A chain of electronics stores wants a folding camera quadcopter to sell under its own name. The buyers are walkers and families who film themselves outdoors. They carry the aircraft in a day bag among other things, open it by hand and fly within a minute.

The chain renews its supply contract every year and looks first at returns. The camera must therefore survive the bag. The battery must change without tools and must not go in the wrong way round. A shop assistant must be able to replace a damaged propeller with a small cross-head screwdriver. The aircraft must hold its place in the air outdoors, and also indoors, where no satellites are received. The film must stay level and steady while the aircraft tilts. Recordings go to a standard microSD card, which the user reaches without opening the case.

The maker builds consumer electronics. It has, in house or at regular suppliers, sheet-metal work, plastics and rubber moulding, die casting, machining, wire forming, printing, painting and circuit-board assembly, and it buys motors, cells and radio modules.

| Need | Target or limit |
|---|---|
| Volume | 50,000 a year |
| Folded, ready for the bag | at most 210 × 150 × 80 mm |
| Mass, ready to fly | at most 520 g |
| Flight on one battery, still air | 22 min |
| Full thrust | at least 1.8 times the weight |
| Camera aim | from 20° up to 90° down |
| Horizon held level | with the aircraft banked 30° either way |
| Sideways push at any rotor, opened for flight | 20 N without damage |
| Control range, open ground | 600 m |
| Memory card | microSD, 15 × 11 × 1 mm |
| Surroundings | dry weather, 0 to 40 °C |

**Design reasoning**

Flight time and folded size pull against each other, so I start there. I plan for 460 g, which leaves 60 g under the limit. Each rotor then lifts 115 g, or 1.13 N.

For a given thrust, ideal hover power falls as the rotor's diameter grows. On a 184 mm disc it is 1.13^1.5 / √(2 × 1.2 × 0.0266) = 4.8 W, or 19 W for four. With the losses of small blades, motors and electronics I expect 62 W in a steady hover. Rotors of 127 mm would fold more easily, but would need about 62 × 184 / 127 = 90 W. A 20 Wh battery would then last 13 minutes. I take 184 mm. The front and rear motors stand 208 mm apart, which leaves 24 mm between the discs.

## Two layers of arms

The arms are 99 and 102 mm long and must lie along a body 184 mm long, so front and rear arms overlap for most of their length. Side by side on one level, they would add a motor seat of 22 mm to each flank and make the folded aircraft about 175 mm wide, against 150 allowed. I put them on two levels. The rear roots sit 16 mm above the ground and the front ones 47.5 mm, and the rear arms fold in below the front ones. Folded width is then 131 mm. The price is an order of folding: rear arms first, because each front leg ends where an open rear arm stands.

A one-piece propeller would still reach past the tail by about 59 mm when folded. Each blade therefore pivots on its own shoulder screw, 6.5 mm from the rotor's axis, and spin throws it open. A blade of about 2 g pulls with 0.002 × 0.042 × 942² = 75 N at 9,000 rpm, which puts 75 / (3.5 × 3.9) = 5.5 MPa on its bore. Diagonal rotors turn alike, so there are four blades of each hand.

Bought 1806 outrunners of 1,400 rpm/V drive the blades directly. Hover needs about 6,400 rpm. At 9,000 rpm thrust is (9,000 / 6,400)² = 1.98 times the weight. I estimate 4.3 A a motor there, or 29 mN m at 6.8 mN m per ampere, against a peak of 38.

## A hinge that stays still in flight

Each arm turns on a 3 mm headed steel pin between two mouldings. The front pins stand in the frame and are steadied by the upper shell; the rear pins stand in the belly cover and are steadied by the frame. The shells therefore split at the hinges, and each arm drops onto its pin during assembly. The upper seats are slots, 0.2 mm longer across the aircraft, because two separate mouldings never agree exactly on the distance between hinges.

A locking button would need a second hand, so a sprung cam holds the arm instead. It rides on three ridges with 35° flanks. Open, it rests partway up a flank and presses the arm to its stop with 30 N × tan 35° × 2.9 mm = 61 N mm before friction. A braking rotor gives at most 38 N mm.

Play would show as a trembling rotor. The arm therefore runs on two lands 10 mm apart, and the washer above it bears on a heel 2.5 mm behind the pin. That tilts the arm upward with 30 × 2.5 = 75 N mm, against about 30 from its weight. Thrust tilts it the same way, so the play never reverses in flight.

The 20 N push is the hard load. The rear arm is worse, because its stop pad is centred only 7 mm from the pin: 20 × 102 / 7.05 = 290 N, or 11 MPa over 4.5 × 6 mm. The pad alone would bend, so a web ties it to the hinge socket and a strut ties the open arm's pad to the nearest screw well.

## Shells, arms and the battery

At 50,000 a year, moulding suits nearly all the structure. The shells' walls are 1.2 mm with 0.7° of draft. The frame and belly cover are PC-ABS for toughness, and the painted upper shell is ABS. Arms, legs, blades and gimbal structure are PA6-GF30 for stiffness. The arms are channels open below, closed by screwed covers, so the wires are laid in rather than threaded. The blades' trailing edge is 0.35 mm thick, as thin as I trust the nylon to fill; a sharper one would waste less power.

Three lithium polymer cells of 1,820 mAh give 11.1 × 1.82 = 20.2 Wh. At the motors' peak the pack must give 23 A. Two cells of the same energy would need 34.5 A, more than three 10 A contact blades carry for each pole. The pack slides in from the tail onto a plug on the drive board, so no loose wire carries the whole current. Two latches, pinched 2 mm each, release it. Its lower edges are bevelled by 3 mm and so is the bay's mouth, which stops an inverted pack.

## Keeping the picture still

Cropping the picture electronically can't turn the view straight down, so the camera moves. I use two axes, roll and pitch, each with a bought direct-drive motor. A third motor for yaw would help in sharp turns, but the nose has little room, and the aircraft itself can yaw. The pitch motor hangs 17 mm off the roll axis: 4.8 g × 17 mm gives 0.8 mN m, against 2 rated.

The camera tilts with the nose. If its pitch ended at 20° up and 90° down, a raised nose would put straight down out of reach, and a lowered one 20° up. It therefore travels from 35° up to 105° down, 15° past both, and stops on the yoke meet it at 109°. Inside the pivot the leads lie within 1 mm of the pitch axis, so this travel twists them but hardly pulls. How long they bear the twisting is to be tested.

The gimbal's bracket stands on four silicone dampers, which I aim to tune to 50 Hz. The rotors hover at 107 Hz, so about 1 / (2.13² − 1) = 28% of their shake should pass. The camera's leads run through a hollow pivot on the pitch axis and hang in loops that give 10 mm for roll. In the bag, a smoked PC guard slides on under the nose and its ribs cradle camera and yoke. It must come off before flight.

## Wires, assembly and service

Motor and lamp wires pass round each hinge barrel with 11 mm of slack for folding, and a slit rib in the arm grips them so that folding doesn't pull at the solder. Antennas stand upright in the two front legs. A satellite receiver lies under the roof above a metal shield, and a downward camera in the belly takes over indoors. The belly is slotted for cooling.

The drive board goes into the frame first, then the front arms and the gimbal. The frame is turned over for the video and main boards, and the belly cover follows with the rear arms already on it. The upper shell closes the top with six screws driven from below. Blades, battery and guard go on last. Replacing an arm means opening the shells; a blade needs only its own cross-recessed screw.

## Against the brief

One change called for below is not yet in the model, which still has the 1,820 mAh cells in the lower bay.

- **Volume:** the moulded, stamped, headed and turned pieces suit 50,000 a year.
- **Folded size:** met, at 184 × 131 × 70 mm against 210 × 150 × 80 mm, measured over blades and screw heads.
- **Mass:** met on my estimate of 460 g against 520 g; to be weighed.
- **Flight time:** missed in a steady hover, at 20.2 / 62 = 19.5 min. The 22 min needs an average of 55 W, which perhaps only gentle forward flight reaches, and it uses the whole charge. This is the main weakness. Before release the pack must take thicker cells, in a higher bay, since a longer one would bring its latches up to the rear rotors, and their capacity is to be worked out with the power that their own weight costs. Above 460 × 1.98 / 1.8 = 506 g, thrust at 9,000 rpm would fall short.
- **Thrust:** 1.98 by calculation; to be tested with the moulded blades.
- **Camera aim and level horizon:** met at 20° up, 90° down and 30° each way, with the nose level or tilted by up to 15°. Steeper tilts will still cost some aim. With the nose 15° low and the camera aimed 20° up, the nose's edge stands only about 18° above the line of sight and the front rotors about 30° beside it, so a taller or wider picture shows them. The lens's field is to be settled in trial flights. Roll stops at 32°. Quick yaw will show in the film. How far the flight program must hold back yaw and steep tilts while the camera records is to be settled in the same flights, which must also show whether the film is steady.
- **20 N push:** to be tested, above all at the rear stop pads and hinge collars.
- **Range and holding place, indoors and out:** to be tested.
- **Card:** met, through a slot of 11.6 × 1.7 mm in the belly's flank, for a card 11 mm wide and 1 mm thick.
- **Flying within a minute:** to be timed from the bag, with the satellite receiver started cold.
- **Battery and propeller changes:** met; the pack needs no tool and is keyed. Each spare blade is supplied with a new screw, because the thread carries locking compound.
- **Camera in the bag:** guarded; drops are to be tested.
- **Surroundings:** dry weather only, since nothing is sealed. Cooling at 40 °C and the cells' output at 0 °C are to be tested.

design.py (build123d, millimetres) builds the pieces and their assembly, and ends with product, the parts list, where each made piece names the folder of its shop programs. Its other words: bodies: what moves as one, the first standing still; joins: how the copies of a body hold; joints: a tree, each at 0 in the pose drawn; after: joints that move first; holds_by: the pair that keeps a setting, or hand, or load; stops: copies that meet at the end of a range; followers: pushed along until they touch; springs: their two ends; cables: drawn only; order: each copy with the way it comes from, and how far; show: about six seconds of the product at work; comes_out: pulls right out; bends: pressed aside as the other moves; yearly: how many are made in a year; spec: the ratings, loads, sizes and flows of such a product; aside: pushed off its place meanwhile; drives: what moves each axis; tools: tool points with their payload; balances: it walks, flies, swims or balances. Part 1 of 3:

FILE: design.py
"""Folding camera quadcopter: the nose points to -y, the aircraft's left is +x, and it stands open on z = 0."""

from functools import cache
from math import atan2, copysign, cos, degrees, hypot, radians, sin, tan
from typing import NamedTuple

from build123d import *


# Mouldings
WALL = 1.2
DRAFT = 0.7
SLOPE = tan(radians(DRAFT))
SHUT_OFF = 3  # the lean of an edge along which the mould's halves shut on each other
LEAN = tan(radians(SHUT_OFF))
CORNER_R, ROOT_R = WALL / 2, WALL / 4  # inside corners: between walls, and at the roots of ribs and bosses
GATE_ROOM = 0.6  # in front of a gate's vestige
BOSS_D, PILOT_D, CLEAR_D = 3.8, 1.35, 1.9  # for 1.7 tapping screws
WELL_D, WELL_BORE = 6.4, 4.1  # sunk seat of a screw's head
SUNK_D, SUNK_H = 3.0, 0.85  # head of a countersunk screw
BOARD_T, BOARD_R = 1.0, 1.5
SIDES = (1, -1)

# Body: levels, and half outlines as corners (x, y, radius) from the nose to the tail
BELLY_Z, SPLIT_Z, DECK_Z, CHIN_Z, RIM_Z = 10.7, 25.2, 28.6, 42.2, 56.8
BAND_Z = CHIN_Z + WALL
HALF_W, NOSE_Y, BULKHEAD_Y, HIP_Y, TAIL_Y = 28.7, -99.8, -54, 36, 73.5
NOSE_W, CHEEK_Y, SHOULDER_Y = 28.6, -88.8, -77
SHOULDER_TIP = (43.1, -33, 4)
BODY_PLAN = [(0, -102.2, 80), (NOSE_W, -95.2, 5), (NOSE_W, CHEEK_Y, 2), (41.2, -84.2, 4), SHOULDER_TIP, (HALF_W, -16.5, 2), (HALF_W, TAIL_Y, 6)]
SHOULDER_PLAN = [(41.4, SHOULDER_Y, 0), SHOULDER_TIP, (26, -13.3, 0)]
HIP_PLAN = [(43.9, 45.5, 3), (43.2, 66.5, 4), (25.5, 73.7, 6)]
HIP_TOP, HIP_CHAMFER = [(28, 33), (44, 30)], 0.9  # across
HIP_RELIEF = 0.6  # of the rim, over a rear arm's slot
WAIST_W = HALF_W - SLOPE * (RIM_Z - SPLIT_Z)
BELLY_PLAN = [(WAIST_W, BULKHEAD_Y + 0.4, 5), (WAIST_W, HIP_Y + 1.5, 2), *HIP_PLAN]
ROOF_Z, ROOF_R, ARCH_R = 66.7, 155, 1500  # crown of the shell across and along
PANEL_Z, PANEL_R, PANEL_FOOT, PANEL_BEVEL = 68.7, 150, 61, 55
PANEL_PLAN = [(26.2, -100.9, 14.5), (30.6, 0, 900), (28, 79.5, 12)]  # at the foot of its bevel
NOSE_BEVEL, TAIL_BEVEL = (59.5, 82), (63.6, 150)  # height at the end wall, radius in plan
RIM_CHAMFER = 1.1
SHELL_SCREW_Z, UNDER_Z = 54.5, 22  # where the bosses end
SHELL_SCREWS = [(s * x, y) for x, y in ((34, -65), (24.6, 0.5), (24.6, 63)) for s in SIDES]
BELLY_SCREWS = [(s * x, y) for x, y in ((22, -38), (23.7, 31), (33.5, 65.8)) for s in SIDES]
CHIN_HOLE_W, CHIN_HOLE_Y = 22.3, -94.3
TONGUES_Y = (-12, 26, 50)  # ribs that run out as tongues, which line the shell up with the frame
FEET, FOOT_D, PAD_D, PAD_H = [(s * 13, 64) for s in SIDES], 9.5, 8, 2.2
FLOW_AT, LAMPS = (0, 32), [(s * 10, 32) for s in SIDES]
CARD_Y, CARD_W, CARD_H, CARD_FUNNEL = -18.5, 11.6, 1.7, 0.6  # slot for a microSD card, 11 x 1, as high as its holder

# Nose and top fittings
BAR_L, BAR_H, BAR_Z, BAR_SCREW_X, BAR_SCREW_Z = 31.4, 2.8, 51.7, 11, 47.6
NOSE_BOARD_Y, NOSE_BOARD_Z = -93.1, 50.5
POD_X, POD_W, POD_H, POD_FACE_Y, POD_SKEW, POD_EYE_D, POD_MESH = 35.1, 12.2, 13.3, -88.6, 20, 10.2, 1.9
POD_Z, POD_PLAN = BAND_Z + POD_H / 2, [(x * POD_W / 2, y * POD_H / 2, 2) for x, y in ((-1, -1), (1, -1), (1, 1), (-1, 1))]
BUTTON_Y, BUTTON_L, BUTTON_W, BUTTON_R, BUTTON_TRAVEL = 48.5, 15.4, 6.6, 2, 0.7  # the switch's travel outlasts 0.3 of scatter in bosses, stem and switch
KEY_SEAT_Z, KEY_BOARD_Y, KEY_BOARD_Z, SWITCH_H = 66, 45, 62, 2.5
CHARGE_Y, CHARGE_PITCH, CHARGE_D = 39.5, 4.5, 1.8
CHARGE_X = [CHARGE_PITCH * (k - 1.5) for k in range(4)]
KEY_SCREWS = [(s * 11.5, BUTTON_Y) for s in SIDES]
GPS_Y, GPS_Z, GPS_W, GPS_HOLE, SHIELD_T = 12, 60.5, 27, 11, 0.2
GPS_HOLES = [(s * GPS_HOLE, s * GPS_HOLE) for s in SIDES]


# Arms: x runs from the hinge to the motor, z from the underside of the root, and +y is the side that folds in
class Arm(NamedTuple):
    hinge: tuple
    heading: float  # of the left arm, open
    length: float
    half: float  # half the beam's width
    drum: float  # radius of the root
    flare: float  # of the flanks, from the root to the beam
    stop: float  # how far along a flank its stop reaches
    top: float
    bottom: float
    seat: float  # underside of the motor seat
    floor: float  # the motor's mounting face
    step: tuple  # where the top steps down, on the -y and +y sides
    recess: tuple
    seam: float  # from the motor
    fall: tuple  # from the motor, where the top begins to fall and where it meets the rim
    screws: tuple
    lane: float  # where the wires run
    rotor: float  # where the left rotor's blades point


FRONT = Arm((36, -46.5, 47.5), -32, 99, 8.25, 8.25, 0, 12.3, 12, 0, -4, 3.3, (19.7, 26.2), ((7, 6.4), (9.6, -2), (17, 6.4)), 24.5, (19, 10.5), ((31, 1), (72, 1)), -3.6, 45.5)
REAR = Arm((36, 54, 16), 33, 102, 4.2, 7.9, 18, 9.3, 12.5, -1.4, -2.2, 7.3, (17.3, 25.3), ((7.5, 2.7), (9.4, -2.2), (17, 2.7)), 15, (12.5, 8.5), ((29, 0.3), (76, 0.3)), -2.25, -49)
ARM_WALL, ARM_CHAMFER, COVER_T, ROOT_H, STEP_RUN = 1.1, 0.9, 1.3, 9, 3.5
ARM_BOSS_D, SPINE_T, RIB_T, BRIDGE_Z, CROSS_RIBS, COVER_X = 3.4, 1.4, 1.1, 5.3, (13, 20), 8  # ribs tie the barrel to the walls, and bridge the wires
SEAT_R, SEAT_RIM, TAB_R, TAB_H, TAB_SPAN = 11.1, 3, 12.5, 5, 38
LEAD_SLOT = (-8.2, -5.5, 4.6)  # in the motor's floor, from its axis: the plug of the motor's leads passes
PHASE_D, LAMP_WIRE_D, FEEDER_D = 1.1, 0.6, 0.8  # AWG 22 and AWG 30 in thin FEP, and the antenna's coaxial cable
CAP_SCREWS, LENS_X, LENS_D, LENS_PEG = [(0.9, s * 7.5) for s in SIDES], -3.6, 4.6, 4  # from the motor's axis
CAP_END, LENS_T, GRIP_X = -9, 1.1, 48
GRIP_SLIT = [(0.8, -1, 0), (0.56, 1.8, 0), (0.54, 5.6, 0), (0.38, 5.9, 0), (0.35, 7.2, 0)]  # half width and height: motor, lamp and antenna leads
LEG_H = FRONT.hinge[2] + FRONT.seat
ANTENNA_L, ANTENNA_W, ANTENNA_T, SPIGOT_H = 38, 5, 0.8, 5.6
LEG_TOP, LEG_FOOT = [(2.8, -7.3, 1), (10, -7.3, 1), (14.6, 0, 12)], [(3.5, -4.1, 1), (9.5, -4.1, 1), (11.4, 0, 6.8)]

# Fold hinge: a sprung cam on three ridges holds 0.14 N m, against 0.038 from a braking rotor
FOLD = 113
PIN_D, PIN_L, PIN_Z, PIN_HEAD_D, PIN_HEAD_H = 3, 17, -4.3, 5, 0.9  # head and clip take the spring's force off the shells
PIN_PLAY, KNURL_D, KNURL_L, KNURL_BITE = 0.15, 3.2, 3, 0.1
PIN_FLOAT = 0.2  # the upper seats are slots, longer across the aircraft, where two mouldings differ by up to 0.3 from hinge to hinge
GROOVE_D, GROOVE_W, CLIP_T, WASHER_T = 2.3, 0.65, 0.6, 0.5  # for a DIN 6799 clip 2.3 on an ISO 7089 washer
# The arm turns on two lands, 10 apart: its roof on the pin, and its barrel in the socket's collar
BARREL_D, BARREL_BORE, BARREL_Z, LAND_H, COLLAR_D, COLLAR_Z, LEAD_IN = 10, 8, -3, 2, 12.8, -0.3, 0.3
# The washer bears on a heel behind the pin. So the spring lifts the arm with 75 N mm against 30 of its weight, the way that thrust does, and the play never reverses
HEEL_X, HEEL_W, HEEL_L, HEEL_H = -2.5, 1.2, 3, 0.2
CLIP_Z = ROOT_H + HEEL_H + WASHER_T
SOCKET_D, CAM_D, CAM_H, SPLINE_R, SPLINE_W = 6.1, 7.7, 1.8, 3.15, 1.6  # three pointed splines key the cam, which fits only with its notches right
CAM_FLAT = BARREL_BORE / 2 - GATE_ROOM - 0.1  # from the axis: a flat keeps the cam's gate off the barrel
RIDGE_W, RIDGE_H, RIDGE_R, RIDGE_FLANK, CAM_SEAT = 2.6, 0.7, 2.9, 35, -1
CAM_BIAS = 6  # open, the cam stands further up a flank than its 2.6 degrees of lash, and presses the arm to its stop; folded, it sits in the next notch
CAM_LIFT = RIDGE_R * sin(radians(CAM_BIAS)) * tan(radians(RIDGE_FLANK))
HINGE_SPRING_D, HINGE_WIRE, HINGE_SPRING_FREE = 6, 0.85, 8.4
HINGE_SPRING_L = ROOT_H - LAND_H - CAM_H - CAM_SEAT - CAM_LIFT
STOP_L, STOP_T, STOP_H, STOP_WEB = 4.5, 2.2, 6, 3
STRUT_T, FRONT_STRUT, REAR_STRUT = 1.6, ((38.7, -59.9), (35.6, -63.2)), ((39, 64.3), (36, 65.2))  # from the open arm's stop to the nearest screw well

# Rotors: diagonal ones turn alike, as flight demands, so the rear blades have the other hand than the front ones on their side
# Each carries its quarter of the weight at 6,400 rpm and 2.4 A, and twice that at 9,000 rpm and 4.3 A; its own downwash cools the open bell
BELL_D, BELL_Z, BELL_TOP, BLADE_SEAT = 22.4, 3.7, 12.2, 13.3
BELL_GAP = BELL_Z - SEAT_RIM
BASE_D, MOTOR_PCD, MOTOR_GRIP, MOTOR_HEAD_D, STATOR_D, STACK = 18.4, 12, 1, 5, 18, 6  # the screws end 1 short of the coils
BEARING_D, BEARING_W, SHAFT_D, BEARING_Z = 5, 2.3, 2, (0.9, 7.6)
PIVOT_R, ROOT_D, BLADE_ROOT_H = 6.5, 7, 3.9
SHOULDER_D, SHOULDER_L, BLADE_HEAD_D, BLADE_HEAD_H, BLADE_THREAD, RUN_OUT, CROSS_DEPTH = 3.5, 4.15, 6.4, 1.3, 2.6, 0.6, 0.8
CROSS = [(0.35, 0.35), (1.5, 0.35), (1.5, -0.35), (0.35, -0.35)]  # one wing of the recess
BLADE_ROWS = [  # from the pivot: station, leading edge y and z, trailing edge y and z, thickness
    (2, 2.2, 2.6, -2.2, 1.3, 1.8), (5.5, 3.9, 2.9, -4.1, 0.6, 1.9), (9.5, 5.6, 3, -6.8, 0, 1.8), (13.5, 7, 3.1, -10, -0.4, 1.7),
    (18.5, 8, 3.3, -12.6, -1.2, 1.6), (23.5, 8.6, 3.4, -12.9, -1.6, 1.5), (33.5, 8.9, 3.5, -11.1, -0.9, 1.4), (43.5, 8.8, 3.6, -9.1, 0, 1.3),
    (53.5, 8.5, 3.8, -7.1, 1, 1.2), (63.5, 8.1, 4, -5.2, 2, 1.2), (73.5, 7.4, 4.3, -3.3, 3, 1.1), (79.5, 6.7, 4.5, -2, 3.7, 1),
    (83.5, 5.3, 4.6, -0.6, 4.2, 1), (85.5, 3.4, 4.6, 1.2, 4.5, 1)]
BLADE_EDGE, CREST, CAMBER = 0.35, 0.3, 0.05  # an aerofoil: a round nose, thickest at CREST of the chord, on a parabolic camber
TAPER_T, TAPER_L = 0.85, 1.1  # the taper to the trailing edge, as long as the nylon fills
CHORD_STEPS = (0, 0.01, 0.04, 0.1, 0.2, 0.35, 0.55, 0.8, 1)

# Gimbal, about the point where its axes cross
GIMBAL_AT = (0, -83, 23)
CAMERA_W, CAMERA_H, CAMERA_R, CAMERA_FACE, CAMERA_SPLIT, CAMERA_BACK = 25.8, 20.8, 5.6, -10, 4.5, 8.2
GLASS_W, GLASS_H, GLASS_T, OPTIC_D = 23.4, 18.4, 0.6, 8
CAMERA_SCREWS, MODULE_W, MODULE_H = [(s * 6.8, s * 5.4) for s in SIDES], 18.4, 15.2
MODULE_Y = CAMERA_SPLIT - BOARD_T  # the screws clamp the module, and the gyro board behind it
HUB_X, CHEEK_IN, CHEEK_OUT, CHEEK_R, YOKE_BACK, YOKE_H = 9.8, 13.3, 20.3, 8.6, 16.8, 13
CHEEK_SCREWS = [(11.8, s * 3.5) for s in SIDES]
SERVO_D, SERVO_H, SERVO_SHAFT, SERVO_FLAT, SERVO_HOLE = 14, 6.5, 4, 0.6, 4
SERVO_PILOT, SPIGOT_L, REBATE, PILOT_PLAY, PRESS, SHAFT_PRESS = 4, 0.5, 0.5, 0.06, 0.08, 0.02  # a spigot centres each end of a motor, and a rebate each cover
CAMERA_SIDE = CAMERA_W / 2 - SLOPE * CAMERA_SPLIT  # on the pitch axis: the motor's hub and the pivot's shoulder meet it
PIVOT_D, PIVOT_BORE, PIVOT_HEAD_D, PIVOT_HEAD_H, PIVOT_TIP_D = 6, 4.2, 7, 0.5, 5.6  # the plugs of the camera's leads pass the bore
PIVOT_SEAT, PIVOT_RING_D, PIVOT_RING_W = 14.7, 10, 3  # for a bearing MR106
PIVOT_L, PIVOT_TIP_L = PIVOT_SEAT + PIVOT_RING_W - HUB_X, CAMERA_SIDE - HUB_X
ROLL_STOP, FINGER_W, CROSS_BAR_Z = 32, 1.6, YOKE_H / 2 - 0.1  # without power the yoke's cross bar rests on a finger of the bracket
HANGER_Y = YOKE_BACK + SERVO_H
DAMPERS, DAMPER_NECK, DAMPER_WAIST, DAMPER_H = [(s * 17, y) for y in (0, 21) for s in SIDES], 3.6, 1.8, 4.5
PLATE_Z = 24.5
BRACKET_Z = PLATE_Z + WALL + DAMPER_H
PLATE_SCREWS = [(s * 25, 11) for s in SIDES]
GIMBAL_BOARD_Y, GIMBAL_BOARD_Z, GIMBAL_HOLES = 9.2, BRACKET_Z + 3.8, [(s * 10.5, s * 11.5) for s in SIDES]

# Guard
GUARD_Z, GUARD_TOP, GUARD_BACK, GUARD_LEAN, GUARD_OFF = 6, CHIN_Z - 0.2, -55, 1.7, 50
GUARD_PLAN = [(0, -101.2, 80), (28.7, -94.5, 7.5), (29.3, -50, 0)]
RAIL_X, HOOKS_Y, HOOK_L = 25.2, (-83, -62), 7
STOP_Y, CATCH_Y, CATCH_H = HOOKS_Y[0] - HOOK_L / 2, HOOKS_Y[1] + HOOK_L / 2 + 1.05, 1.3  # a shoulder meets the front hook as a nub snaps past the rear one, where its flank of 45 degrees holds 6 N
GUARD_MOUTH = [(15, -95.6, 4), (RAIL_X - 1.5, -91, 2), (RAIL_X - 1.5, STOP_Y, 0), (RAIL_X, STOP_Y, 0),
               (RAIL_X, CATCH_Y - CATCH_H, 0), (RAIL_X - CATCH_H, CATCH_Y, 0), (RAIL_X, CATCH_Y + 2 * CATCH_H, 0), (RAIL_X, -40, 0)]
CRADLE = [(6, CAMERA_H / 2 + 0.3, 6), (18.1, CHEEK_R + 0.5, 1)]  # ribs under the camera and the cheeks: x, depth under the pitch axis, and how far behind it their ramps begin

# Battery: its origin is the middle of the face that meets the tail
PACK_W, PACK_H, PACK_L, HEAD_W, HEAD_L = 39, 27.4, 90, 54, 10
PACK_AT = (0, 73.9, DECK_Z + 0.2 + PACK_H / 2)
PACK_PLAN = [(PACK_W / 2, -PACK_L, 2), (PACK_W / 2, 0, 0), (HEAD_W / 2, 0, 0), (HEAD_W / 2, HEAD_L, 2.2)]
PACK_KEY = 3  # the tray's lower edges are bevelled, and so is the bay's mouth: upside down the pack doesn't go in
LIP_T, LIP_H, LIP_PLAY, DIRECTOR_W, DIRECTOR_H = 0.5, 0.6, 0.08, 0.35, 0.3  # ultrasonic step joint; the melt fills its play
CELL_W, CELL_L, CELL_T, CELL_Y, TAB_X = 34, 70, 7.4, -44, 8
SWELL = PACK_H - 2 * WALL - 3 * CELL_T  # an eighth of the stack, with only two strips of open-cell foam in it
FOAM_W, FOAM_L, FOAM_Y = 28, 8, (-61, -15)
PROBE_X, PROBE_L, PROBE_W, PROBE_T = 2.2, 15, 3.6, 0.5  # two thermistors on the top cell: one for the protector, one for the aircraft
GAUGE_Y, CONTACT_Z, CONTACT_PITCH, CONTACTS, CONTACT_W = -82.5, -5.5, 2.5, 9, 24  # three blades for each pole, two for the cells' voltages and one for their temperature
CONTACT_X = [CONTACT_PITCH * (k - (CONTACTS - 1) / 2) for k in range(CONTACTS)]
LATCH_H, LATCH_Y, LATCH_W, LATCH_X, LATCH_TRAVEL = 8, 5, 5, 16.6, 2
LATCH_STOP_Y, LATCH_TAIL_L, LATCH_TAIL_PLAY = 1.2, 4, 0.2  # a tail slides on the end of the wall that stops the latch, so that a push on the hook doesn't jam it
LATCH_SPRING_D, LATCH_WIRE, LATCH_SPRING_FREE = 4.4, 0.45, 21
LATCH_SPRING_L = LATCH_X - 0.6
PLUG_SCREWS, PLUG_Y, PLUG_Z, PLUG_L = [(s * 14.5, -3) for s in SIDES], PACK_AT[1] - PACK_L - 0.2, DECK_Z + 3, 6

# The drive board stands ahead of the battery and carries its plug
DRIVE_W, DRIVE_H, DRIVE_T, DRIVE_PITCH = 51.8, 29, 1.6, 12.5
DRIVE_Y, DRIVE_Z = PLUG_Y - PLUG_L, DECK_Z + 0.4 + DRIVE_H / 2

# Boards under the deck: middle, size and holes
MAIN_AT, MAIN_SIZE, MAIN_HOLES = (0, 38.5), (39, 58), [(s * 16.8, y) for y in (-25.5, 25.5) for s in SIDES]
VIDEO_AT, VIDEO_SIZE, VIDEO_HOLES = (0, CARD_Y), (53.4, 29), [(s * 23.3, y) for y in (-11.3, 11.3) for s in SIDES]
CHIP_AT, CHIP_W, CHIP_T, SINK_W, SINK_H = (1, 2), 12.3, 0.9, 14, 6  # the video processor, under its board
WIRE_HOLE, LINK_HOLE, SIDE_HOLES = (11, -43), (0, -28), [(s * 24.3, 40) for s in SIDES]


def rounded(corners, inset=0.0):
    """A face from anticlockwise corners (x, y, radius), moved in by inset."""
    points, bends = [Vector(c[0], c[1]) for c in corners], []
    for k, here in enumerate(points):
        u, v = (here - points[k - 1]).normalized(), (points[(k + 1) % len(points)] - here).normalized()
        turn = atan2(u.cross(v).Z, u.dot(v))
        inward = Vector(-u.Y - v.Y, u.X + v.X)
        tip = here + inward * (inset / (1 + u.dot(v)))
        radius = max(corners[k][2] - inset * copysign(1, turn), 0.5) if corners[k][2] else 0
        run, sag = radius * tan(abs(turn) / 2), radius * (1 / cos(turn / 2) - 1)
        bends.append((tip - u * run, tip + inward.normalized() * copysign(sag, turn), tip + v * run))
    edges = []
    for k, (start, middle, end) in enumerate(bends):
        before = bends[k - 1][2]
        if (start - before).length > 1e-6:
            edges.append(Edge.make_line(before, start))
        if (end - start).length > 1e-6:
            edges.append(Edge.make_three_point_arc(start, middle, end))
    return Face(Wire(edges))


def both(half):
    """A half outline on +x and its mirror image."""
    return [*half, *((-x, y, r) for x, y, r in reversed(half) if x)]


def along(half):
    """A half outline on -y and its mirror image."""
    return [*half, *((x, -y, r) for x, y, r in reversed(half) if y)]


def oblong(x0, x1, y0, y1, radius=0.0):
    (x0, x1), (y0, y1) = sorted((x0, x1)), sorted((y0, y1))
    return [(x0, y0, radius), (x1, y0, radius), (x1, y1, radius), (x0, y1, radius)]


def polar(radius, angle):
    return radius * cos(radians(angle)), radius * sin(radians(angle))


def around(x, radius, start, end):
    """The corner that an arc about (x, 0) rounds, from one angle to another."""
    dx, dy = polar(radius / cos(radians(end - start) / 2), (start + end) / 2)
    return x + dx, dy, radius


def drafted(corners, z0, z1, inset=0.0, draft=DRAFT):
    """A prism on an outline at z0 that narrows toward z1."""
    face, rise = rounded(corners, inset), Vector(0, 0, abs(z1 - z0))
    prism = Solid.extrude_taper(face, rise, draft) if draft else Solid.extrude(face, rise)
    return (prism if z1 > z0 else prism.mirror(Plane.XY)).translate((0, 0, z0))


def plate(corners, z0, z1, inset=0.0):
    return drafted(corners, z0, z1, inset, 0)


def block(x0, x1, y0, y1, z0, z1):
    return plate(oblong(x0, x1, y0, y1), min(z0, z1), max(z0, z1))


def post(x, y, z0, z1, d, draft=DRAFT):
    """A round post, d across at z0, that narrows toward z1; a negative draft widens it."""
    height, foot = abs(z1 - z0), Plane((x, y, z0), x_dir=(1, 0, 0), z_dir=(0, 0, copysign(1, z1 - z0)))
    return Solid.make_cone(d / 2, d / 2 - height * tan(radians(draft)), height, foot) if draft else Solid.make_cylinder(d / 2, height, foot)


def hole(x, y, z0, z1, d):
    return post(x, y, z0, z1, d, 0)


def sunk(x, y, z0, z1):
    """The hole for a countersunk screw whose head is flush with z0."""
    cone = z0 + copysign(SUNK_H - 0.2, z1 - z0)
    return [hole(x, y, z0, z1, CLEAR_D), hole(x, y, z0, z0 + copysign(0.2, z1 - z0), SUNK_D + 0.1), post(x, y, z0 + copysign(0.2, z1 - z0), cone, SUNK_D, 45)]


def pilot(x, y, z0, z1):
    """The hole for a tapping screw; past the screw's tip it tapers, and only cores the boss out."""
    tip = z0 + copysign(min(4.5, abs(z1 - z0)), z1 - z0)
    return hole(x, y, z0, tip, PILOT_D).fuse(post(x, y, tip, z1, PILOT_D, 2)) if abs(z1 - z0) > 4.6 else hole(x, y, z0, tip, PILOT_D)


def across(profile, plane, half=200.0):
    """A profile drawn on a plane and run through to both sides."""
    corners = [(*p, 0)[:3] for p in profile]
    return plane * Solid.extrude(rounded(corners), (0, 0, 2 * half)).translate((0, 0, -half))


def creases(part, inside=True):
    """The edges of a piece at which two faces meet in an inside corner, or in an outside one."""
    sides, found = {}, []
    for face in part.faces():
        for edge in face.edges():
            sides.setdefault(edge, []).append((face, edge))
    for pair in sides.values():
        if len(pair) == 2:
            (one, edge), (other, _) = pair
            at = edge.position_at(0.5)
            bend = one.normal_at(at).cross(other.normal_at(at)).dot(edge.tangent_at(0.5))
            if bend * (-1 if inside else 1) > 0.3:
                found.append(edge)
    return ShapeList(found)


def roots(part, features):
    """The inside corners in which ribs or bosses stand on a piece."""
    boxes = [(feature, feature.bounding_box()) for feature in features]
    touches = lambda at: any(all(low - 0.01 < v < high + 0.01 for low, v, high in zip(box.min, at, box.max)) and feature.distance_to(at) < 0.001 for feature, box in boxes)
    return [edge for edge in creases(part) if touches(edge.position_at(0.5))]


def pocket(room, rim, radius=CORNER_R):
    """The room inside a wall, open at the height of its rim, with all its other corners rounded."""
    return room.solid().fillet(radius, [edge for edge in creases(room, False) if abs(edge.center().Z - rim) > 0.01])


def arch(top, radius):
    """All that lies under a roof which is crowned across by radius and along by ARCH_R."""
    x, drop = 50, 50**2 / (2 * radius)
    curve = Edge.make_bezier((-x, 0, top - drop), (0, 0, top + drop), (x, 0, top - drop))
    section = Face(Wire([curve, *Wire.make_polygon([(x, 0, top - drop), (x, 0, 30), (-x, 0, 30), (-x, 0, top - drop)], close=False).edges()]))
    axis = Axis((0, 0, ROOF_Z - ARCH_R), (1, 0, 0))
    return Solid.revolve(section.rotate(axis, -5), 10, axis)


def hinge_at(arm, side):
    """An arm's own frame in the product, open."""
    x, y, z = arm.hinge
    return Location((side * x, y, z), (0, 0, arm.heading if side > 0 else 180 - arm.heading))


def sense(arm, side):
    """1 where the arm folds, and its rotor turns, anticlockwise from above."""
    return side if arm is FRONT else -side


def at_hinge(shapes, arm):
    """Features drawn for an arm that folds anticlockwise, at the left and the right hinge."""
    return [hinge_at(arm, s) * (shape if sense(arm, s) > 0 else shape.mirror(Plane.XZ)) for s in SIDES for shape in shapes]


def ridges(inner, outer, z):
    """Three radial ridges with sloping flanks."""
    foot, crest = (RIDGE_W / 2 - h / tan(radians(RIDGE_FLANK)) for h in (-0.2, RIDGE_H))
    ridge = across([(-foot, z - 0.2), (foot, z - 0.2), (crest, z + RIDGE_H), (-crest, z + RIDGE_H)], Plane.YZ.offset((inner + outer) / 2), (outer - inner) / 2)
    return [ridge.rotate(Axis.Z, 120 * k) for k in range(3)]


def between_ridges(shape):
    return [shape.rotate(Axis.Z, 60 + 120 * k) for k in range(3)]


@cache
def lower_socket():
    """Under an arm's root: the pin's seat, the detent ridges and the collar in which the barrel turns."""
    floor = BARREL_Z - 0.5
    bore = BARREL_D + PIN_PLAY + 2 * SLOPE * (COLLAR_Z - BARREL_Z)
    with BuildPart() as socket:
        add(post(0, 0, PIN_Z - 0.3, COLLAR_Z, COLLAR_D))
        add([post(0, 0, COLLAR_Z, floor, bore), post(0, 0, COLLAR_Z, COLLAR_Z - 1, bore + 2 * LEAD_IN, 45)], mode=Mode.SUBTRACT)
        add(post(0, 0, PIN_Z - 0.3, CAM_SEAT, SOCKET_D))
        fillet(creases(socket.part), ROOT_R)
        add([r.rotate(Axis.Z, -CAM_BIAS) & post(0, 0, CAM_SEAT - 0.3, 2, 2 * RIDGE_R + 0.1, 5) for r in ridges(1.2, RIDGE_R + 1, CAM_SEAT)])
    return socket.part


def pin_hole():
    """Through a lower socket, with the seat of the pin's head."""
    return [hole(0, 0, PIN_Z, 2, KNURL_D - KNURL_BITE), post(0, 0, PIN_Z, PIN_Z + 0.3, KNURL_D + 0.4, 45), hole(0, 0, PIN_Z - 2, PIN_Z, PIN_HEAD_D + 0.2)]


@cache
def upper_socket(arm, depth):
    """Over an arm's root: the pin's slotted seat, cored to the wall, and a gusset along the open arm."""
    foot, seat = CLIP_Z + CLIP_T + 0.15, PIN_D + PIN_PLAY
    with BuildPart() as socket:
        add(post(0, 0, foot, ROOT_H + 7, SOCKET_D + 0.3, -DRAFT))
        add(drafted(oblong(-8, 7.5, -0.45, 0.45), foot + 0.1, ROOT_H + 7, draft=-DRAFT))
        with BuildSketch(Plane.XY.offset(ROOT_H)):
            SlotOverall(seat + PIN_FLOAT, seat, rotation=abs(arm.heading))
        extrude(amount=depth, mode=Mode.SUBTRACT)
        add(post(0, 0, foot, foot + 0.5, seat + PIN_FLOAT + 2 * LEAD_IN, 45), mode=Mode.SUBTRACT)
    return socket.part


def rib(start, end, thickness, z0, z1):
    run = Vector(end) - Vector(start)
    return Location((*start, 0), (0, 0, degrees(atan2(run.Y, run.X)))) * drafted(oblong(0, run.length, -thickness / 2, thickness / 2), z0, z1)


def struts(ends, z0, z1):
    return [rib(*((s * x, y) for x, y in ends), STRUT_T, z0, z1) for s in SIDES]


def arm_stops(arm):
    """The pads that the root's flanks meet, open and folded, each tied to the lower socket by a web; for 20 N at the motor."""
    foot, start = PIN_Z - 0.3, arm.stop - STOP_L
    y = -arm.drum + SLOPE * (0.5 - arm.seat - foot)
    pad = drafted([(start, y - STOP_T, 0), (arm.stop + 2.7, y - STOP_T, 0), (arm.stop + 2.7, y - 0.9, 0), (arm.stop, y, 0), (start, y, 0)], foot, STOP_H)
    aim = (start + STOP_L / 2, y - STOP_T / 2)
    web = rib(polar(COLLAR_D / 2 - 0.8, degrees(atan2(aim[1], aim[0]))), aim, STOP_WEB, foot, COLLAR_Z - 0.1)
    stop = pad.fuse(web).rotate(Axis.Z, arm.flare)
    return [stop, stop.mirror(Plane.XZ).rotate(Axis.Z, FOLD)]


def arm_slot(arm, z0, z1):
    """The room that an arm's root sweeps as it folds."""
    r, flank = arm.drum + 0.3, arm.half + 0.4
    turned = lambda x, y: (*polar(hypot(x, y), FOLD + degrees(atan2(y, x))), 0)
    fan = [(0, -r, 0), (13, -flank, 0), (34, -flank, 0), (*polar(60, FOLD / 2), 0), turned(34, flank), turned(13, flank), turned(0, r)]
    return [drafted(fan, z0, z1, draft=-SHUT_OFF), post(0, 0, z0, z1, 2 * r + 0.1, -DRAFT)]


# ---- Body

@cache
def hull(inset=0.0):
    """The skin of the upper shell, or what lies a given depth under it."""
    bevel = lambda end, way, z, radius: block(-60, 60, end - way * 25, end + way * 9, z - 7, 75).cut(post(0, end - way * radius, z - 8 - inset * 1.4, 76, 2 * (radius + 8), 45))
    nose, tail = bevel(NOSE_Y, -1, *NOSE_BEVEL), bevel(TAIL_Y, 1, *TAIL_BEVEL)
    with BuildPart() as skin:
        add(drafted(both(BODY_PLAN), BAND_Z - inset, 75, inset - SLOPE * (RIM_Z - BAND_Z)))
        add(arch(ROOF_Z - inset, ROOF_R - inset), mode=Mode.INTERSECT)
        if not inset:
            chamfer(skin.faces().sort_by(SortBy.AREA).filter_by(GeomType.REVOLUTION)[-1].edges(), RIM_CHAMFER)
        elif inset == WALL:
            add(nose, mode=Mode.SUBTRACT)
            fillet([e for wall in skin.faces() if abs(wall.normal_at().Z) < 0.1 for e in wall.edges() if e.bounding_box().min.Z > RIM_Z], CORNER_R)
        panel = drafted(both(PANEL_PLAN), PANEL_FOOT - inset * 1.2, 69.5 - inset, draft=PANEL_BEVEL) & arch(PANEL_Z - inset, PANEL_R - inset)
        add(panel & plate(oblong(-26.6, 26.6, -96.2, 71.5, 7), 60, 75, inset * 0.5))
        add([nose, tail], mode=Mode.SUBTRACT)
    return skin.part


def roof_z(x, y):
    """The height of the shell's outside, on the raised panel or beside it."""
    top, radius = (PANEL_Z, PANEL_R) if abs(x) < PACK_W / 2 else (ROOF_Z, ROOF_R)
    return top - x**2 / (2 * radius) - y**2 / (2 * ARCH_R)


def bar_slot(play):
    return across(oblong(-BAR_L / 2 - play, BAR_L / 2 + play, BAR_Z - BAR_H / 2 - play, BAR_Z + BAR_H / 2 + play, BAR_H / 2 + play), Plane.XZ.offset(-NOSE_Y), 4)


def under_rim():
    """All below the shell's rim, where only the nose band reaches."""
    return drafted(oblong(-70, 70, CHEEK_Y - 0.9, 100), RIM_Z, 20, draft=-SHUT_OFF)


def shoulder_reliefs():
    """The folded arms pass under the shoulders' rear edges."""
    return [drafted(oblong(s * 29.8, s * 39.4, -31, -14), FRONT.hinge[2] + FRONT.top + 0.3, RIM_Z - 1, draft=-SHUT_OFF) for s in SIDES]


@cache
def make_upper_shell():
    bosses = [(x, y, SHELL_SCREW_Z) for x, y in SHELL_SCREWS] + [(x, y, KEY_BOARD_Z) for x, y in KEY_SCREWS] + [(x, y + GPS_Y, GPS_Z) for x, y in GPS_HOLES]
    ribs = []
    for s in SIDES:
        for y0, y1 in ((-12, 12), (22, 33)):  # ribs that hold the battery down
            ribs.append(drafted(oblong(s * 16.5, s * 17.6, y0, y1), PACK_AT[2] + PACK_H / 2 + 0.3, 70, draft=-DRAFT))
        for y in (SHOULDER_Y - 2.6, SHOULDER_Y + 0.1):  # fork for the pod's tab
            ribs.append(drafted(oblong(s * (POD_X - 3), s * (POD_X + 2), y, y + WALL), RIM_Z, 70, draft=-DRAFT))
        ribs += [drafted(oblong(s * 25.8, s * 28.2, y, y + 1.3), RIM_Z, 70, draft=-DRAFT) for y in TONGUES_Y]
    posts = [post(x, y, z, 70, BOSS_D, -DRAFT) for x, y, z in bosses]
    with BuildPart() as hollow:  # all that the mould's core fills
        add([hull(WALL), under_rim(), *shoulder_reliefs()])
        add(posts, mode=Mode.SUBTRACT)
        add(plate(oblong(-10.4, 10.4, CHARGE_Y - 2.5, BUTTON_Y + 5, 1), KEY_SEAT_Z, 70), mode=Mode.SUBTRACT)  # flat seat of button and light guide
        add(at_hinge([upper_socket(FRONT, 3.9)], FRONT), mode=Mode.SUBTRACT)
        add(ribs, mode=Mode.SUBTRACT)
    with BuildPart() as shell:
        add(hull())
        add(hollow.part, mode=Mode.SUBTRACT)
        fillet(roots(shell.part, ribs + posts[:2] + posts[4:6] + posts[8:]), ROOT_R)  # but not the bosses on the panel's edge and the button's seat
        fillet([e for e in creases(shell.part) if e.center().Y > TAIL_Y - 1.95], CORNER_R)  # under the tail's bevel
        add([drafted(oblong(s * 25.8, s * (HALF_W - WALL - 0.25), y, y + 1.3), RIM_Z, RIM_Z - 2) for s in SIDES for y in TONGUES_Y])
        add([pilot(x, y, z, roof_z(x, y) - WALL) for x, y, z in bosses], mode=Mode.SUBTRACT)
        add(bar_slot(0.05), mode=Mode.SUBTRACT)
        with BuildSketch(Plane.XY.offset(KEY_SEAT_Z - 1)):
            with Locations((0, BUTTON_Y)):
                RectangleRounded(BUTTON_L + 0.4, BUTTON_W + 0.4, BUTTON_R + 0.2)
        extrude(amount=5, mode=Mode.SUBTRACT)
        add([post(x, CHARGE_Y, KEY_SEAT_Z - 1, 70, CHARGE_D + 0.1, -DRAFT) for x in CHARGE_X], mode=Mode.SUBTRACT)
    return shell.part


def rail_z(y):
    """The guard's top edge, which falls toward the nose by its draft."""
    return GUARD_TOP - SLOPE * (GUARD_BACK - y)


def hip_roof(inset):
    (x0, z0), (x1, z1) = HIP_TOP
    return across(both([(x1, 20, 0), (x1, z1 - inset, 0), (x0, z0 - inset, 0)]), Plane.XZ)


def hip_coves():
    """The rounds in which the hips' roofs run into the flanks."""
    (x0, z0), (x1, z1) = HIP_TOP
    flank, fall = lambda z: HALF_W + 0.1 + SLOPE * (RIM_Z - z), (z0 - z1) / (x1 - x0)
    z = z0 - fall * (flank(z0) - x0) / (1 - fall * SLOPE)
    x, front, back = flank(z), HIP_Y + 3.5, TAIL_Y - 6
    cove = [(flank(z + 0.5), z + 0.5, 0), (x, z, ROOT_R), (x + 0.5, z - 0.5 * fall, 0), (x - 0.3, z - 0.3, 0)]
    left = across(cove, Plane.XZ.offset(-(front + back) / 2), (back - front) / 2)
    return [left, left.mirror(Plane.YZ)]


def hip_reliefs():
    """The rear arms' slots run on into the hips' rims, since the roots rise as they take up their play."""
    rim = SPLIT_Z - REAR.hinge[2]
    fan = arm_slot(REAR, -0.3, rim)[0].mirror(Plane.XY.offset(rim))
    return at_hinge([fan.split(Plane.XY.offset(rim + HIP_RELIEF), Keep.BOTTOM)], REAR)


def behind_hips():
    """All that lies behind the step in the frame's flanks, where their draft turns round."""
    return across([(HIP_Y + LEAN * SPLIT_Z, 0), (100, 0), (100, 70), (HIP_Y - LEAN * (70 - SPLIT_Z), 70)], Plane.YZ)


def shoulder_facets():
    """Behind each pod a facet takes off the shoulder's corner, and widens toward the rim."""
    x, y, rise = SHOULDER_PLAN[0][0] - SLOPE * (RIM_Z - BAND_Z), SHOULDER_Y + 0.2, RIM_Z - BAND_Z
    facet = Plane((x, y, BAND_Z), z_dir=Vector(SLOPE, LEAN, 1).cross(Vector(-LEAN, SLOPE, 1)))
    left = block(x - 3, x + 3, y - 3, y + 3, BAND_Z, BAND_Z + rise + 1).split(facet)
    return [left, left.mirror(Plane.YZ)]


def card_roof():
    """A tongue that hangs into the belly's notch, and leads a card down to its holder."""
    inside, low = WAIST_W - WALL, UNDER_Z + CARD_H
    return across([(inside, low), (WAIST_W - CARD_FUNNEL, low), (WAIST_W, low + CARD_FUNNEL), (WAIST_W, SPLIT_Z + 0.3), (inside, SPLIT_Z + 0.3)], Plane.XZ.offset(-CARD_Y), CARD_W / 2 - 0.1)


@cache
def make_frame():
    ceiling, (_, gy, gz) = DECK_Z - WALL, GIMBAL_AT
    with BuildPart() as hips:
        add(drafted(both([(26, HIP_Y + 0.2, 0), *HIP_PLAN]), SPLIT_Z, 34))
        add(hip_roof(0), mode=Mode.INTERSECT)
        chamfer([e for e in hips.edges() if e.bounding_box().min.Z > DECK_Z and e.bounding_box().size.Y > 1 and abs(e.center().X) > HIP_PLAN[1][0] - 1], HIP_CHAMFER)
    with BuildPart() as frame:
        add(drafted(both([(HALF_W, BULKHEAD_Y, 5), (HALF_W, HIP_Y + 4, 0)]), RIM_Z, SPLIT_Z))
        tail = drafted(both([(HALF_W + 0.1, HIP_Y - 4, 0), (HALF_W + 0.1, TAIL_Y, 6)]), SPLIT_Z, RIM_Z, -SLOPE * (RIM_Z - SPLIT_Z))
        add(tail & behind_hips())
        add([hips.part, *hip_coves()])
        add(drafted(both(SHOULDER_PLAN), RIM_Z, CHIN_Z))
        add(plate(both(BODY_PLAN), CHIN_Z, BAND_Z, -SLOPE * (RIM_Z - BAND_Z)) & block(-50, 50, -110, SHOULDER_Y + 0.3, 0, 70))  # chin
        add(drafted(oblong(-60, 60, -110, SHOULDER_Y + 0.2), BAND_Z, RIM_Z + 1, draft=-DRAFT), mode=Mode.SUBTRACT)  # face behind the pods
        add(shoulder_facets(), mode=Mode.SUBTRACT)
        fillet([e for e in creases(frame.part) if abs(e.center().Z - CHIN_Z) < 0.01], ROOT_R)  # under the shoulders
        # battery bay, shoulders, and the room under the deck
        add(pocket(drafted(both([(HALF_W, BULKHEAD_Y, 5), (HALF_W, TAIL_Y, 6)]), RIM_Z, DECK_Z, WALL), RIM_Z), mode=Mode.SUBTRACT)
        add(pocket(drafted(both([(SHOULDER_PLAN[0][0], SHOULDER_Y + 0.3, 0), SHOULDER_TIP, (31, -19.2, 0)]), RIM_Z, BAND_Z, WALL), RIM_Z), mode=Mode.SUBTRACT)
        add(drafted(oblong(-28.5, 28.5, SHOULDER_Y - 2, SHOULDER_Y + 3), RIM_Z, BAND_Z), mode=Mode.SUBTRACT)
        add(pocket(drafted(both(BELLY_PLAN), SPLIT_Z, ceiling, WALL), SPLIT_Z), mode=Mode.SUBTRACT)
        for s in SIDES:
            add(pocket(drafted(oblong(s * 29.3, s * 50, HIP_Y, 69.5), SPLIT_Z, 34) & drafted(both(BELLY_PLAN), SPLIT_Z, 34, WALL) & hip_roof(WALL), SPLIT_Z), mode=Mode.SUBTRACT)
            add(drafted(oblong(s * 26.4, s * 28.25, -37.5, -20), DECK_Z - 0.3, RIM_Z))  # side wall, up to the hinge
        add(at_hinge(arm_slot(FRONT, -0.3, 12), FRONT), mode=Mode.SUBTRACT)
        add(hip_reliefs(), mode=Mode.SUBTRACT)
        add(drafted(oblong(-PACK_W / 2 - 0.3, PACK_W / 2 + 0.3, TAIL_Y - 5, TAIL_Y + 5), DECK_Z, RIM_Z + 1, draft=-DRAFT), mode=Mode.SUBTRACT)
        add([Pos(PACK_AT) * key & block(-PACK_W / 2 - 0.6, PACK_W / 2 + 0.6, TAIL_Y - 8, TAIL_Y + 0.1, DECK_Z - 0.3, 40) for key in pack_keys(-0.3)])
        add(card_roof())
        add(at_hinge([lower_socket()], FRONT))
        add(at_hinge(pin_hole(), FRONT), mode=Mode.SUBTRACT)
        add([stop & drafted(both(SHOULDER_PLAN), RIM_Z, CHIN_Z, 0.2) for stop in at_hinge(arm_stops(FRONT), FRONT)])
        add([part & hip_roof(WALL / 2) for part in at_hinge([upper_socket(REAR, 4.9)], REAR)])
        # wells of the shell's screws
        wells, ribs = [(x, y, CHIN_Z if y < BULKHEAD_Y else ceiling) for x, y in SHELL_SCREWS], []
        for x, y, foot in wells:
            tied = oblong(x - copysign(WELL_D / 2, x), copysign(28.1, x), y - WELL_D / 2, y + WELL_D / 2, 1.2)
            ribs.append(post(x, y, foot + 0.5, SHELL_SCREW_Z, WELL_D) if y < BULKHEAD_Y else drafted(tied, foot + 0.5, SHELL_SCREW_Z))
        # bosses: belly cover and boards under the deck, battery plug and damper plate above
        under = BELLY_SCREWS + [(MAIN_AT[0] + x, MAIN_AT[1] + y) for x, y in MAIN_HOLES] + [(VIDEO_AT[0] + x, VIDEO_AT[1] + y) for x, y in VIDEO_HOLES]
        above = [(x, y + PLUG_Y, PLUG_Z, ceiling) for x, y in PLUG_SCREWS] + [(x, y + gy, gz + PLATE_Z, CHIN_Z) for x, y in PLATE_SCREWS]
        ribs += [post(x, y, UNDER_Z, ceiling + 0.3, BOSS_D, -DRAFT) if abs(x) < HALF_W else post(x, y, UNDER_Z, 34, BOSS_D, -DRAFT) & hip_roof(WALL / 2) for x, y in under]
        ribs += [post(x, y, top, foot + 0.5, BOSS_D, -DRAFT) for x, y, top, foot in above]
        for s in SIDES:
            ribs += [block(s * (PACK_W / 2 + 0.3), s * (PACK_W / 2 + 1.3), y0, y1, DECK_Z - 0.3, DECK_Z + 2.8) for y0, y1 in ((-14, -4), (5, 56))]  # battery rail
            for y in (DRIVE_Y + 0.1, DRIVE_Y - DRIVE_T - 0.1 - WALL):  # slot of the drive board
                ribs.append(drafted(oblong(s * (DRIVE_W / 2 - 0.9), s * 27.6, y, y + WALL), DECK_Z - 0.3, DRIVE_Z - 4))
        add(ribs)
        fillet(roots(frame.part, ribs), ROOT_R)
        add(struts(FRONT_STRUT, CHIN_Z + 0.5, FRONT.hinge[2] + STOP_H - 0.2))
        add([bore for x, y, foot in wells for bore in (post(x, y, foot, SHELL_SCREW_Z - WALL, WELL_BORE), hole(x, y, foot, SHELL_SCREW_Z, CLEAR_D))], mode=Mode.SUBTRACT)
        add([pilot(x, y, UNDER_Z, ceiling - 0.5 if abs(x) < HALF_W else DECK_Z + 0.4) for x, y in under], mode=Mode.SUBTRACT)
        add([hole(x, y, top, foot, PILOT_D) for x, y, top, foot in above], mode=Mode.SUBTRACT)
        # openings
        with BuildSketch(Plane.XY.offset(ceiling)):
            with Locations(*[(s * WIRE_HOLE[0], WIRE_HOLE[1]) for s in SIDES]):
                RectangleRounded(18, 15, 3)
            with Locations(LINK_HOLE):
                RectangleRounded(16, 10, 2)
            with Locations((0, 32)), GridLocations(1, 19, 1, 3):
                RectangleRounded(22, 13, 3)
            with Locations(*SIDE_HOLES):
                RectangleRounded(4.6, 12, 1.5)
        extrude(amount=WALL, mode=Mode.SUBTRACT)
        add(plate(oblong(-CHIN_HOLE_W, CHIN_HOLE_W, CHIN_HOLE_Y, BULKHEAD_Y - 0.2, 3), CHIN_Z, BAND_Z), mode=Mode.SUBTRACT)
        for s in SIDES:
            add(block(s * (POD_X - 2.6), s * (POD_X + 2.6), SHOULDER_Y - 1.3, SHOULDER_Y, CHIN_Z, BAND_Z), mode=Mode.SUBTRACT)  # for the pod's tab
            for y in HOOKS_Y:  # hooks that carry the guard, each under a window
                toe, stem = rail_z(y - HOOK_L / 2) - WALL - 0.15, RAIL_X - 0.3
                add(block(s * stem, s * 26.9, y - HOOK_L / 2 - 0.1, y + HOOK_L / 2 + 0.1, CHIN_Z, BAND_Z), mode=Mode.SUBTRACT)
                add(across([(s * x, z) for x, z in ((stem - WALL, toe - WALL), (26.7, toe - WALL), (26.7, toe), (stem, toe), (stem, CHIN_Z + 0.3), (stem - WALL, CHIN_Z + 0.3))][::s], Plane.XZ.offset(-y), HOOK_L / 2))
        fillet([e for e in creases(frame.part) if abs(e.length - HOOK_L) < 0.01 and e.center().Y < BULKHEAD_Y], ROOT_R)
    return frame.part


@cache
def belly_skin(inset=0.0):
    with BuildPart() as skin:
        add(drafted(both(BELLY_PLAN), SPLIT_Z + inset, BELLY_Z + inset, inset))
        add(across([(-60, 0), (-32.9, 0), (-60, 29.7)], Plane.YZ).translate((0, inset * 1.35, 0)), mode=Mode.SUBTRACT)  # sloping bow
        if not inset:
            fillet([e for e in skin.edges() if e.bounding_box().max.Z < SPLIT_Z - 0.5 and not (e.bounding_box().size.Z > 1 and e.bounding_box().size.Y < 0.5 and e.bounding_box().size.X < 0.5)], 1.2)
    return skin.part


def card_slot():
    """A notch that narrows from the skin to the card's holder, whose mouth lies just behind the wall."""
    inside, w = WAIST_W - WALL, CARD_W / 2
    plan = along([(inside - 2, -w, 0), (WAIST_W - CARD_FUNNEL, -w, 0), (WAIST_W + 2, -w - CARD_FUNNEL - 2, 0)])
    floor = across([(inside - 2, UNDER_Z), (WAIST_W - CARD_FUNNEL, UNDER_Z), (WAIST_W + 2, UNDER_Z - CARD_FUNNEL - 2), (WAIST_W + 3, SPLIT_Z + 1), (inside - 2, SPLIT_Z + 1)], Plane.XZ)
    return drafted(plan, UNDER_Z - 3, SPLIT_Z + 1, 3 * LEAN, -SHUT_OFF).translate((0, CARD_Y, 0)) & floor

@cache
def make_belly_cover():
    floor = BELLY_Z + WALL
    with BuildPart() as room:
        add(belly_skin(WALL))
        fillet([e for e in creases(room.part, False) if e.center().Z < SPLIT_Z], CORNER_R)
    with BuildPart() as belly:
        add(belly_skin())
        add([post(x, y, PAD_H, BELLY_Z + 0.5, FOOT_D, -8) for x, y in FEET])
        add(room.part, mode=Mode.SUBTRACT)
        add([post(x, y, PAD_H + WALL, floor + 0.1, FOOT_D - 2.1, -8) for x, y in FEET], mode=Mode.SUBTRACT)
        add(at_hinge(arm_slot(REAR, -0.3, 12), REAR), mode=Mode.SUBTRACT)
        for x, y in BELLY_SCREWS:
            tied = oblong(x - copysign(WELL_D / 2, x), copysign(WAIST_W - 0.7, x), y - WELL_D / 2, y + WELL_D / 2, 1.6)
            add(drafted(tied, floor - 0.3, UNDER_Z) if abs(y - HIP_Y) < 10 else post(x, y, floor - 0.3, UNDER_Z, WELL_D))
        for x, y in SHELL_SCREWS[2:]:  # a driver reaches the upper shell's screws through these
            tied = oblong(x - copysign(WELL_D / 2, x), copysign(WAIST_W - 0.3, x), y - WELL_D / 2, y + WELL_D / 2, 1.6)
            add(drafted(tied, floor - 0.3, SPLIT_Z - 0.3) if y < HIP_Y else post(x, y, floor - 0.3, SPLIT_Z - 0.3, WELL_D))
        for s in SIDES:
            for y in (8, 23.5):  # tongues that line it up with the frame
                add(drafted(oblong(s * 24.8, s * (WAIST_W - 0.6), y, y + 1.5), floor - 0.3, SPLIT_Z))
        fillet([e for e in creases(belly.part) if abs(e.center().X) < WAIST_W], ROOT_R)
        add(at_hinge([lower_socket()], REAR))
        add(at_hinge(pin_hole(), REAR), mode=Mode.SUBTRACT)
        add([stop & belly_skin(0.2) for stop in at_hinge(arm_stops(REAR), REAR)])
        add(struts(REAR_STRUT, floor - 0.4, REAR.hinge[2] + STOP_H - 0.2))
        add([bore for x, y in BELLY_SCREWS for bore in (post(x, y, BELLY_Z, UNDER_Z - WALL, WELL_BORE), hole(x, y, BELLY_Z, UNDER_Z, CLEAR_D))], mode=Mode.SUBTRACT)
        add([post(x, y, BELLY_Z, SPLIT_Z, WELL_BORE) for x, y in SHELL_SCREWS[2:]], mode=Mode.SUBTRACT)
        add([drafted(oblong(s * 24.8, s * (WAIST_W - WALL - 0.05), y, y + 1.5), floor - 0.3, SPLIT_Z + 2) for s in SIDES for y in (8, 23.5)])
        add(card_slot(), mode=Mode.SUBTRACT)
        with BuildSketch(Plane.XY.offset(BELLY_Z)):
            with Locations((0, -4)), GridLocations(4.5, 15, 9, 4):
                SlotOverall(11, 1.6, rotation=90)
            with Locations((0, 49)), GridLocations(4.5, 1, 7, 1):
                SlotOverall(11, 1.6, rotation=90)
            with Locations(FLOW_AT):
                Circle(3.7)
            with Locations(*LAMPS):
                Circle(LENS_D / 2 + 0.05)
        extrude(amount=WALL, mode=Mode.SUBTRACT)
    return belly.part


def behind(back):
    """All that lies more than so far behind a pod's face."""
    return Location((0, 0, SHOULDER_Y - POD_FACE_Y - back), (0, POD_SKEW, 0)) * block(-20, 20, -20, 20, -30, 0)


@cache
def make_pod_left():
    """Drawn with z pointing ahead, from its open back."""
    depth, section = SHOULDER_Y - POD_FACE_Y, POD_PLAN
    with BuildPart() as mesh:
        with BuildSketch(Plane.XY.offset(depth - 5).rotated((0, 0, 45))):
            for turn in (0, 90):
                with Locations(Rotation(0, 0, turn)), GridLocations(POD_MESH, 1, 5, 1):
                    Rectangle(0.4, POD_EYE_D + 2)
            Circle(POD_EYE_D / 2 - 0.3, mode=Mode.INTERSECT)
        extrude(amount=10)
        add(behind(1.15), mode=Mode.SUBTRACT)
    with BuildPart() as pod:
        add(drafted(section, 0, depth + 4) & behind(0))
        fillet(pod.faces().sort_by(Axis.Z)[-1].edges(), 0.5)
        add(drafted(section, 0, depth + 4, WALL) & behind(2.2), mode=Mode.SUBTRACT)
        add(hole(0, 0, 0, depth + 5, POD_EYE_D).cut(behind(0.9)), mode=Mode.SUBTRACT)
        add(mesh.part, mode=Mode.SUBTRACT)
        for s, reach in ((1, 2), (-1, 1.1)):  # tabs
            add(block(-2.5, 2.5, s * (POD_H / 2 - 0.6), s * (POD_H / 2 + reach), 0, WALL))
    return pod.part


def mirrored(part, plane=Plane.XZ):
    with BuildPart() as other:
        add(part)
        mirror(about=plane, mode=Mode.REPLACE)
    return other.part


def make_pod_right():
    return mirrored(make_pod_left(), Plane.YZ)


@cache
def guard_skin(inset=0.0):
    tilt = lambda z, way: Plane((0, GUARD_BACK, z), x_dir=(1, 0, 0), z_dir=(0, way * SLOPE, 1))
    with BuildPart() as skin:
        add(drafted(both(GUARD_PLAN), GUARD_TOP + 1, 0, inset, GUARD_LEAN))
        split(bisect_by=tilt(GUARD_Z - 0.5 + inset, 1))
        fillet([e for e in skin.faces().sort_by(Axis.Z)[0].edges() if e.center().Y < GUARD_BACK], 4.2 - inset)
        split(bisect_by=tilt(GUARD_TOP - inset, -1), keep=Keep.BOTTOM)
    return skin.part


@cache
def make_guard():
    _, gy, gz = GIMBAL_AT
    with BuildPart() as ribs:  # the cradle, whose ramps level the camera and the yoke as the guard goes on
        for s in SIDES:
            for x, depth, behind_axis in CRADLE:
                ramp = across([(-110, 0), (GUARD_BACK - 2, 0), (GUARD_BACK - 2, GUARD_Z + 0.3), (gy + behind_axis, gz - depth, 10), (-110, gz - depth + 0.4)], Plane.YZ)
                add(Plane.XZ * drafted(oblong(s * x - 0.4, s * x + 0.4, 4, gz), -GUARD_BACK, 102, draft=-0.5) & ramp)
            add(Plane.XZ * drafted(oblong(s * 17.6, s * 30, 24, 25), 92.4, 100, draft=-DRAFT))
        add(guard_skin(WALL / 2), mode=Mode.INTERSECT)
    with BuildPart() as room:
        add(guard_skin(WALL))
        fillet([e for e in room.faces().sort_by(Axis.Z)[-1].edges() if e.center().Y < GUARD_BACK], CORNER_R)
    with BuildPart() as guard:
        add(guard_skin())
        add(room.part, mode=Mode.SUBTRACT)
        add(plate(both(GUARD_MOUTH), 38, 45), mode=Mode.SUBTRACT)  # leaves a rail along each side
        for s in SIDES:  # lead-ins of the floor, for a cheek that hangs low
            add(across([(GUARD_BACK - 3, GUARD_Z + 0.8), (GUARD_BACK + 1, GUARD_Z - 0.2), (GUARD_BACK + 1, GUARD_Z + 0.8)], Plane.YZ.offset(s * 15.5), 8), mode=Mode.SUBTRACT)
        add(ribs.part)
        fillet([e for e in creases(guard.part) if e.center().Z < gz + 5 and e.bounding_box().min.Y < GUARD_BACK - 4], ROOT_R)
        split(bisect_by=Plane.XZ.offset(-GUARD_BACK))
    return guard.part


# ---- Arms

def arm_plan(arm):
    flare, (blend, radius) = arm.flare, (38, 3.5) if arm is FRONT else (30, 9)
    neck = arm.length - (SEAT_R - arm.half * cos(radians(blend))) / sin(radians(blend))
    waist = [((arm.drum - arm.half * cos(radians(flare))) / sin(radians(flare)), -arm.half, 8)] if flare else []
    return along([around(0, arm.drum, 180, 270 + flare), *waist, (neck, -arm.half, radius), around(arm.length, SEAT_R, 270 - blend, 300), around(arm.length, SEAT_R, 300, 360)])


def underside(arm, lift=0.0):
    """All that lies under an arm's lower edge, raised by lift; it steps down to the seat."""
    steps = [(arm.length - 9.8, arm.seat), (arm.length - 15.5, 0)] if arm is FRONT else [(arm.length - 7.2, arm.seat), (arm.length - 8.4, arm.bottom), (21, arm.bottom), (17, 0)]
    return across([(-20, -9), (130, -9), *((x, z + lift) for x, z in ((130, arm.seat), *steps, (-20, 0)))], Plane.XZ)


@cache
def arm_skin(arm, inset=0.0):
    rim, top = arm.floor + SEAT_RIM - inset, arm.top - inset + 0.01
    crest, foot = (arm.length - x - inset / 4 for x in arm.fall)
    skew = Vector(arm.step[1] - arm.step[0], 2 * arm.half).normalized()
    step = Plane((sum(arm.step) / 2 + inset / 2, 0, -inset), x_dir=(skew.Y, -skew.X, 0), z_dir=-skew)
    scoop, channel = 1.5 if arm is FRONT else 5, inset == ARM_WALL
    with BuildPart() as skin:
        add(drafted(arm_plan(arm), arm.seat - 0.5, arm.top - inset, inset))
        add(across([(foot, rim, 0 if channel else 3), (130, rim), (130, 20), (crest - 9, 20), (crest - 9, top), (crest, top, 5)], Plane.XZ), mode=Mode.SUBTRACT)
        add(across([(-50, ROOT_H), (-STEP_RUN, ROOT_H, scoop), (0, arm.top), (STEP_RUN, 2 * arm.top - ROOT_H), (-50, 2 * arm.top - ROOT_H)], step, 40), mode=Mode.SUBTRACT)
        if channel:
            fillet([e for e in creases(skin.part, False) if e.center().Z > arm.seat and e.center().X < foot], CORNER_R)
        add(post(arm.length, 0, rim, 20, BELL_D + 2 * (BELL_GAP + inset), -DRAFT), mode=Mode.SUBTRACT)  # the beam's top sweeps down round the bell
    return skin.part


def wire_window():
    """Where the wires leave the root, under a lintel."""
    return drafted([(0, 0, 0), *((*polar(14, angle), 0) for angle in (140, 175, 210, 245))], BRIDGE_Z + 0.7, -3, draft=-SHUT_OFF)


def root_ribs(arm):
    """A spine from the barrel to the first boss, and ribs from both to the walls."""
    (end, y), foot = arm.screws[0], COVER_T + 0.4
    fin = lambda x0, x1, y0, y1, z: drafted(oblong(x0, x1, y0, y1), z, 20, draft=-DRAFT)
    ribs = [fin(BARREL_D / 2 - 0.6, end, y - SPINE_T / 2, y + SPINE_T / 2, 0) & across([(BARREL_D / 2 - 0.7, 0), (COVER_X + 0.2, foot, 4), (end, foot), (end, 20), (BARREL_D / 2 - 0.7, 20)], Plane.XZ)]
    for x in CROSS_RIBS:
        ribs += [fin(x - RIB_T / 2, x + RIB_T / 2, y, 12, foot + 0.4), fin(x - RIB_T / 2, x + RIB_T / 2, y, -12, BRIDGE_Z)]
    return ribs + [spoke(100, 0.4), spoke(180, BRIDGE_Z + 0.7), spoke(-100, BRIDGE_Z)]


def spoke(angle, z):
    """A rib from the barrel to the wall."""
    return drafted(oblong(BARREL_D / 2 - 0.5, 16, -RIB_T / 2, RIB_T / 2), z, 20, draft=-DRAFT).rotate(Axis.Z, angle)


def cover_boss(arm, x, y):
    """The boss of a cover's screw, and its web to the wall."""
    web = RIB_T if arm is FRONT else ARM_BOSS_D - 0.4
    return [post(x, y, arm.bottom + COVER_T, 20, ARM_BOSS_D, -DRAFT), drafted(oblong(x - web / 2, x + web / 2, y, 12), arm.bottom + COVER_T + 0.3, 20, draft=-DRAFT)]


@cache
def barrel_bore():
    """The room of cam and spring, with three splines that come to a point at its mouth."""
    seat, w = ROOT_H - LAND_H, SPLINE_W / 2
    point = across([(-0.15, BARREL_Z + 0.1), (0.15, BARREL_Z + 0.1), (2, BARREL_Z + 3.6), (2, seat), (-2, seat), (-2, BARREL_Z + 3.6)], Plane.YZ)
    with BuildPart() as bore:
        add(post(0, 0, BARREL_Z, seat, BARREL_BORE))
        add(between_ridges(drafted(oblong(SPLINE_R, BARREL_BORE, -w, w), seat, BARREL_Z) & point), mode=Mode.SUBTRACT)
        add([hole(0, 0, seat, ROOT_H + 1, PIN_D + PIN_PLAY), post(0, 0, seat, seat + 1, PIN_D + PIN_PLAY + 2 * LEAD_IN, 45)])
    return bore.part
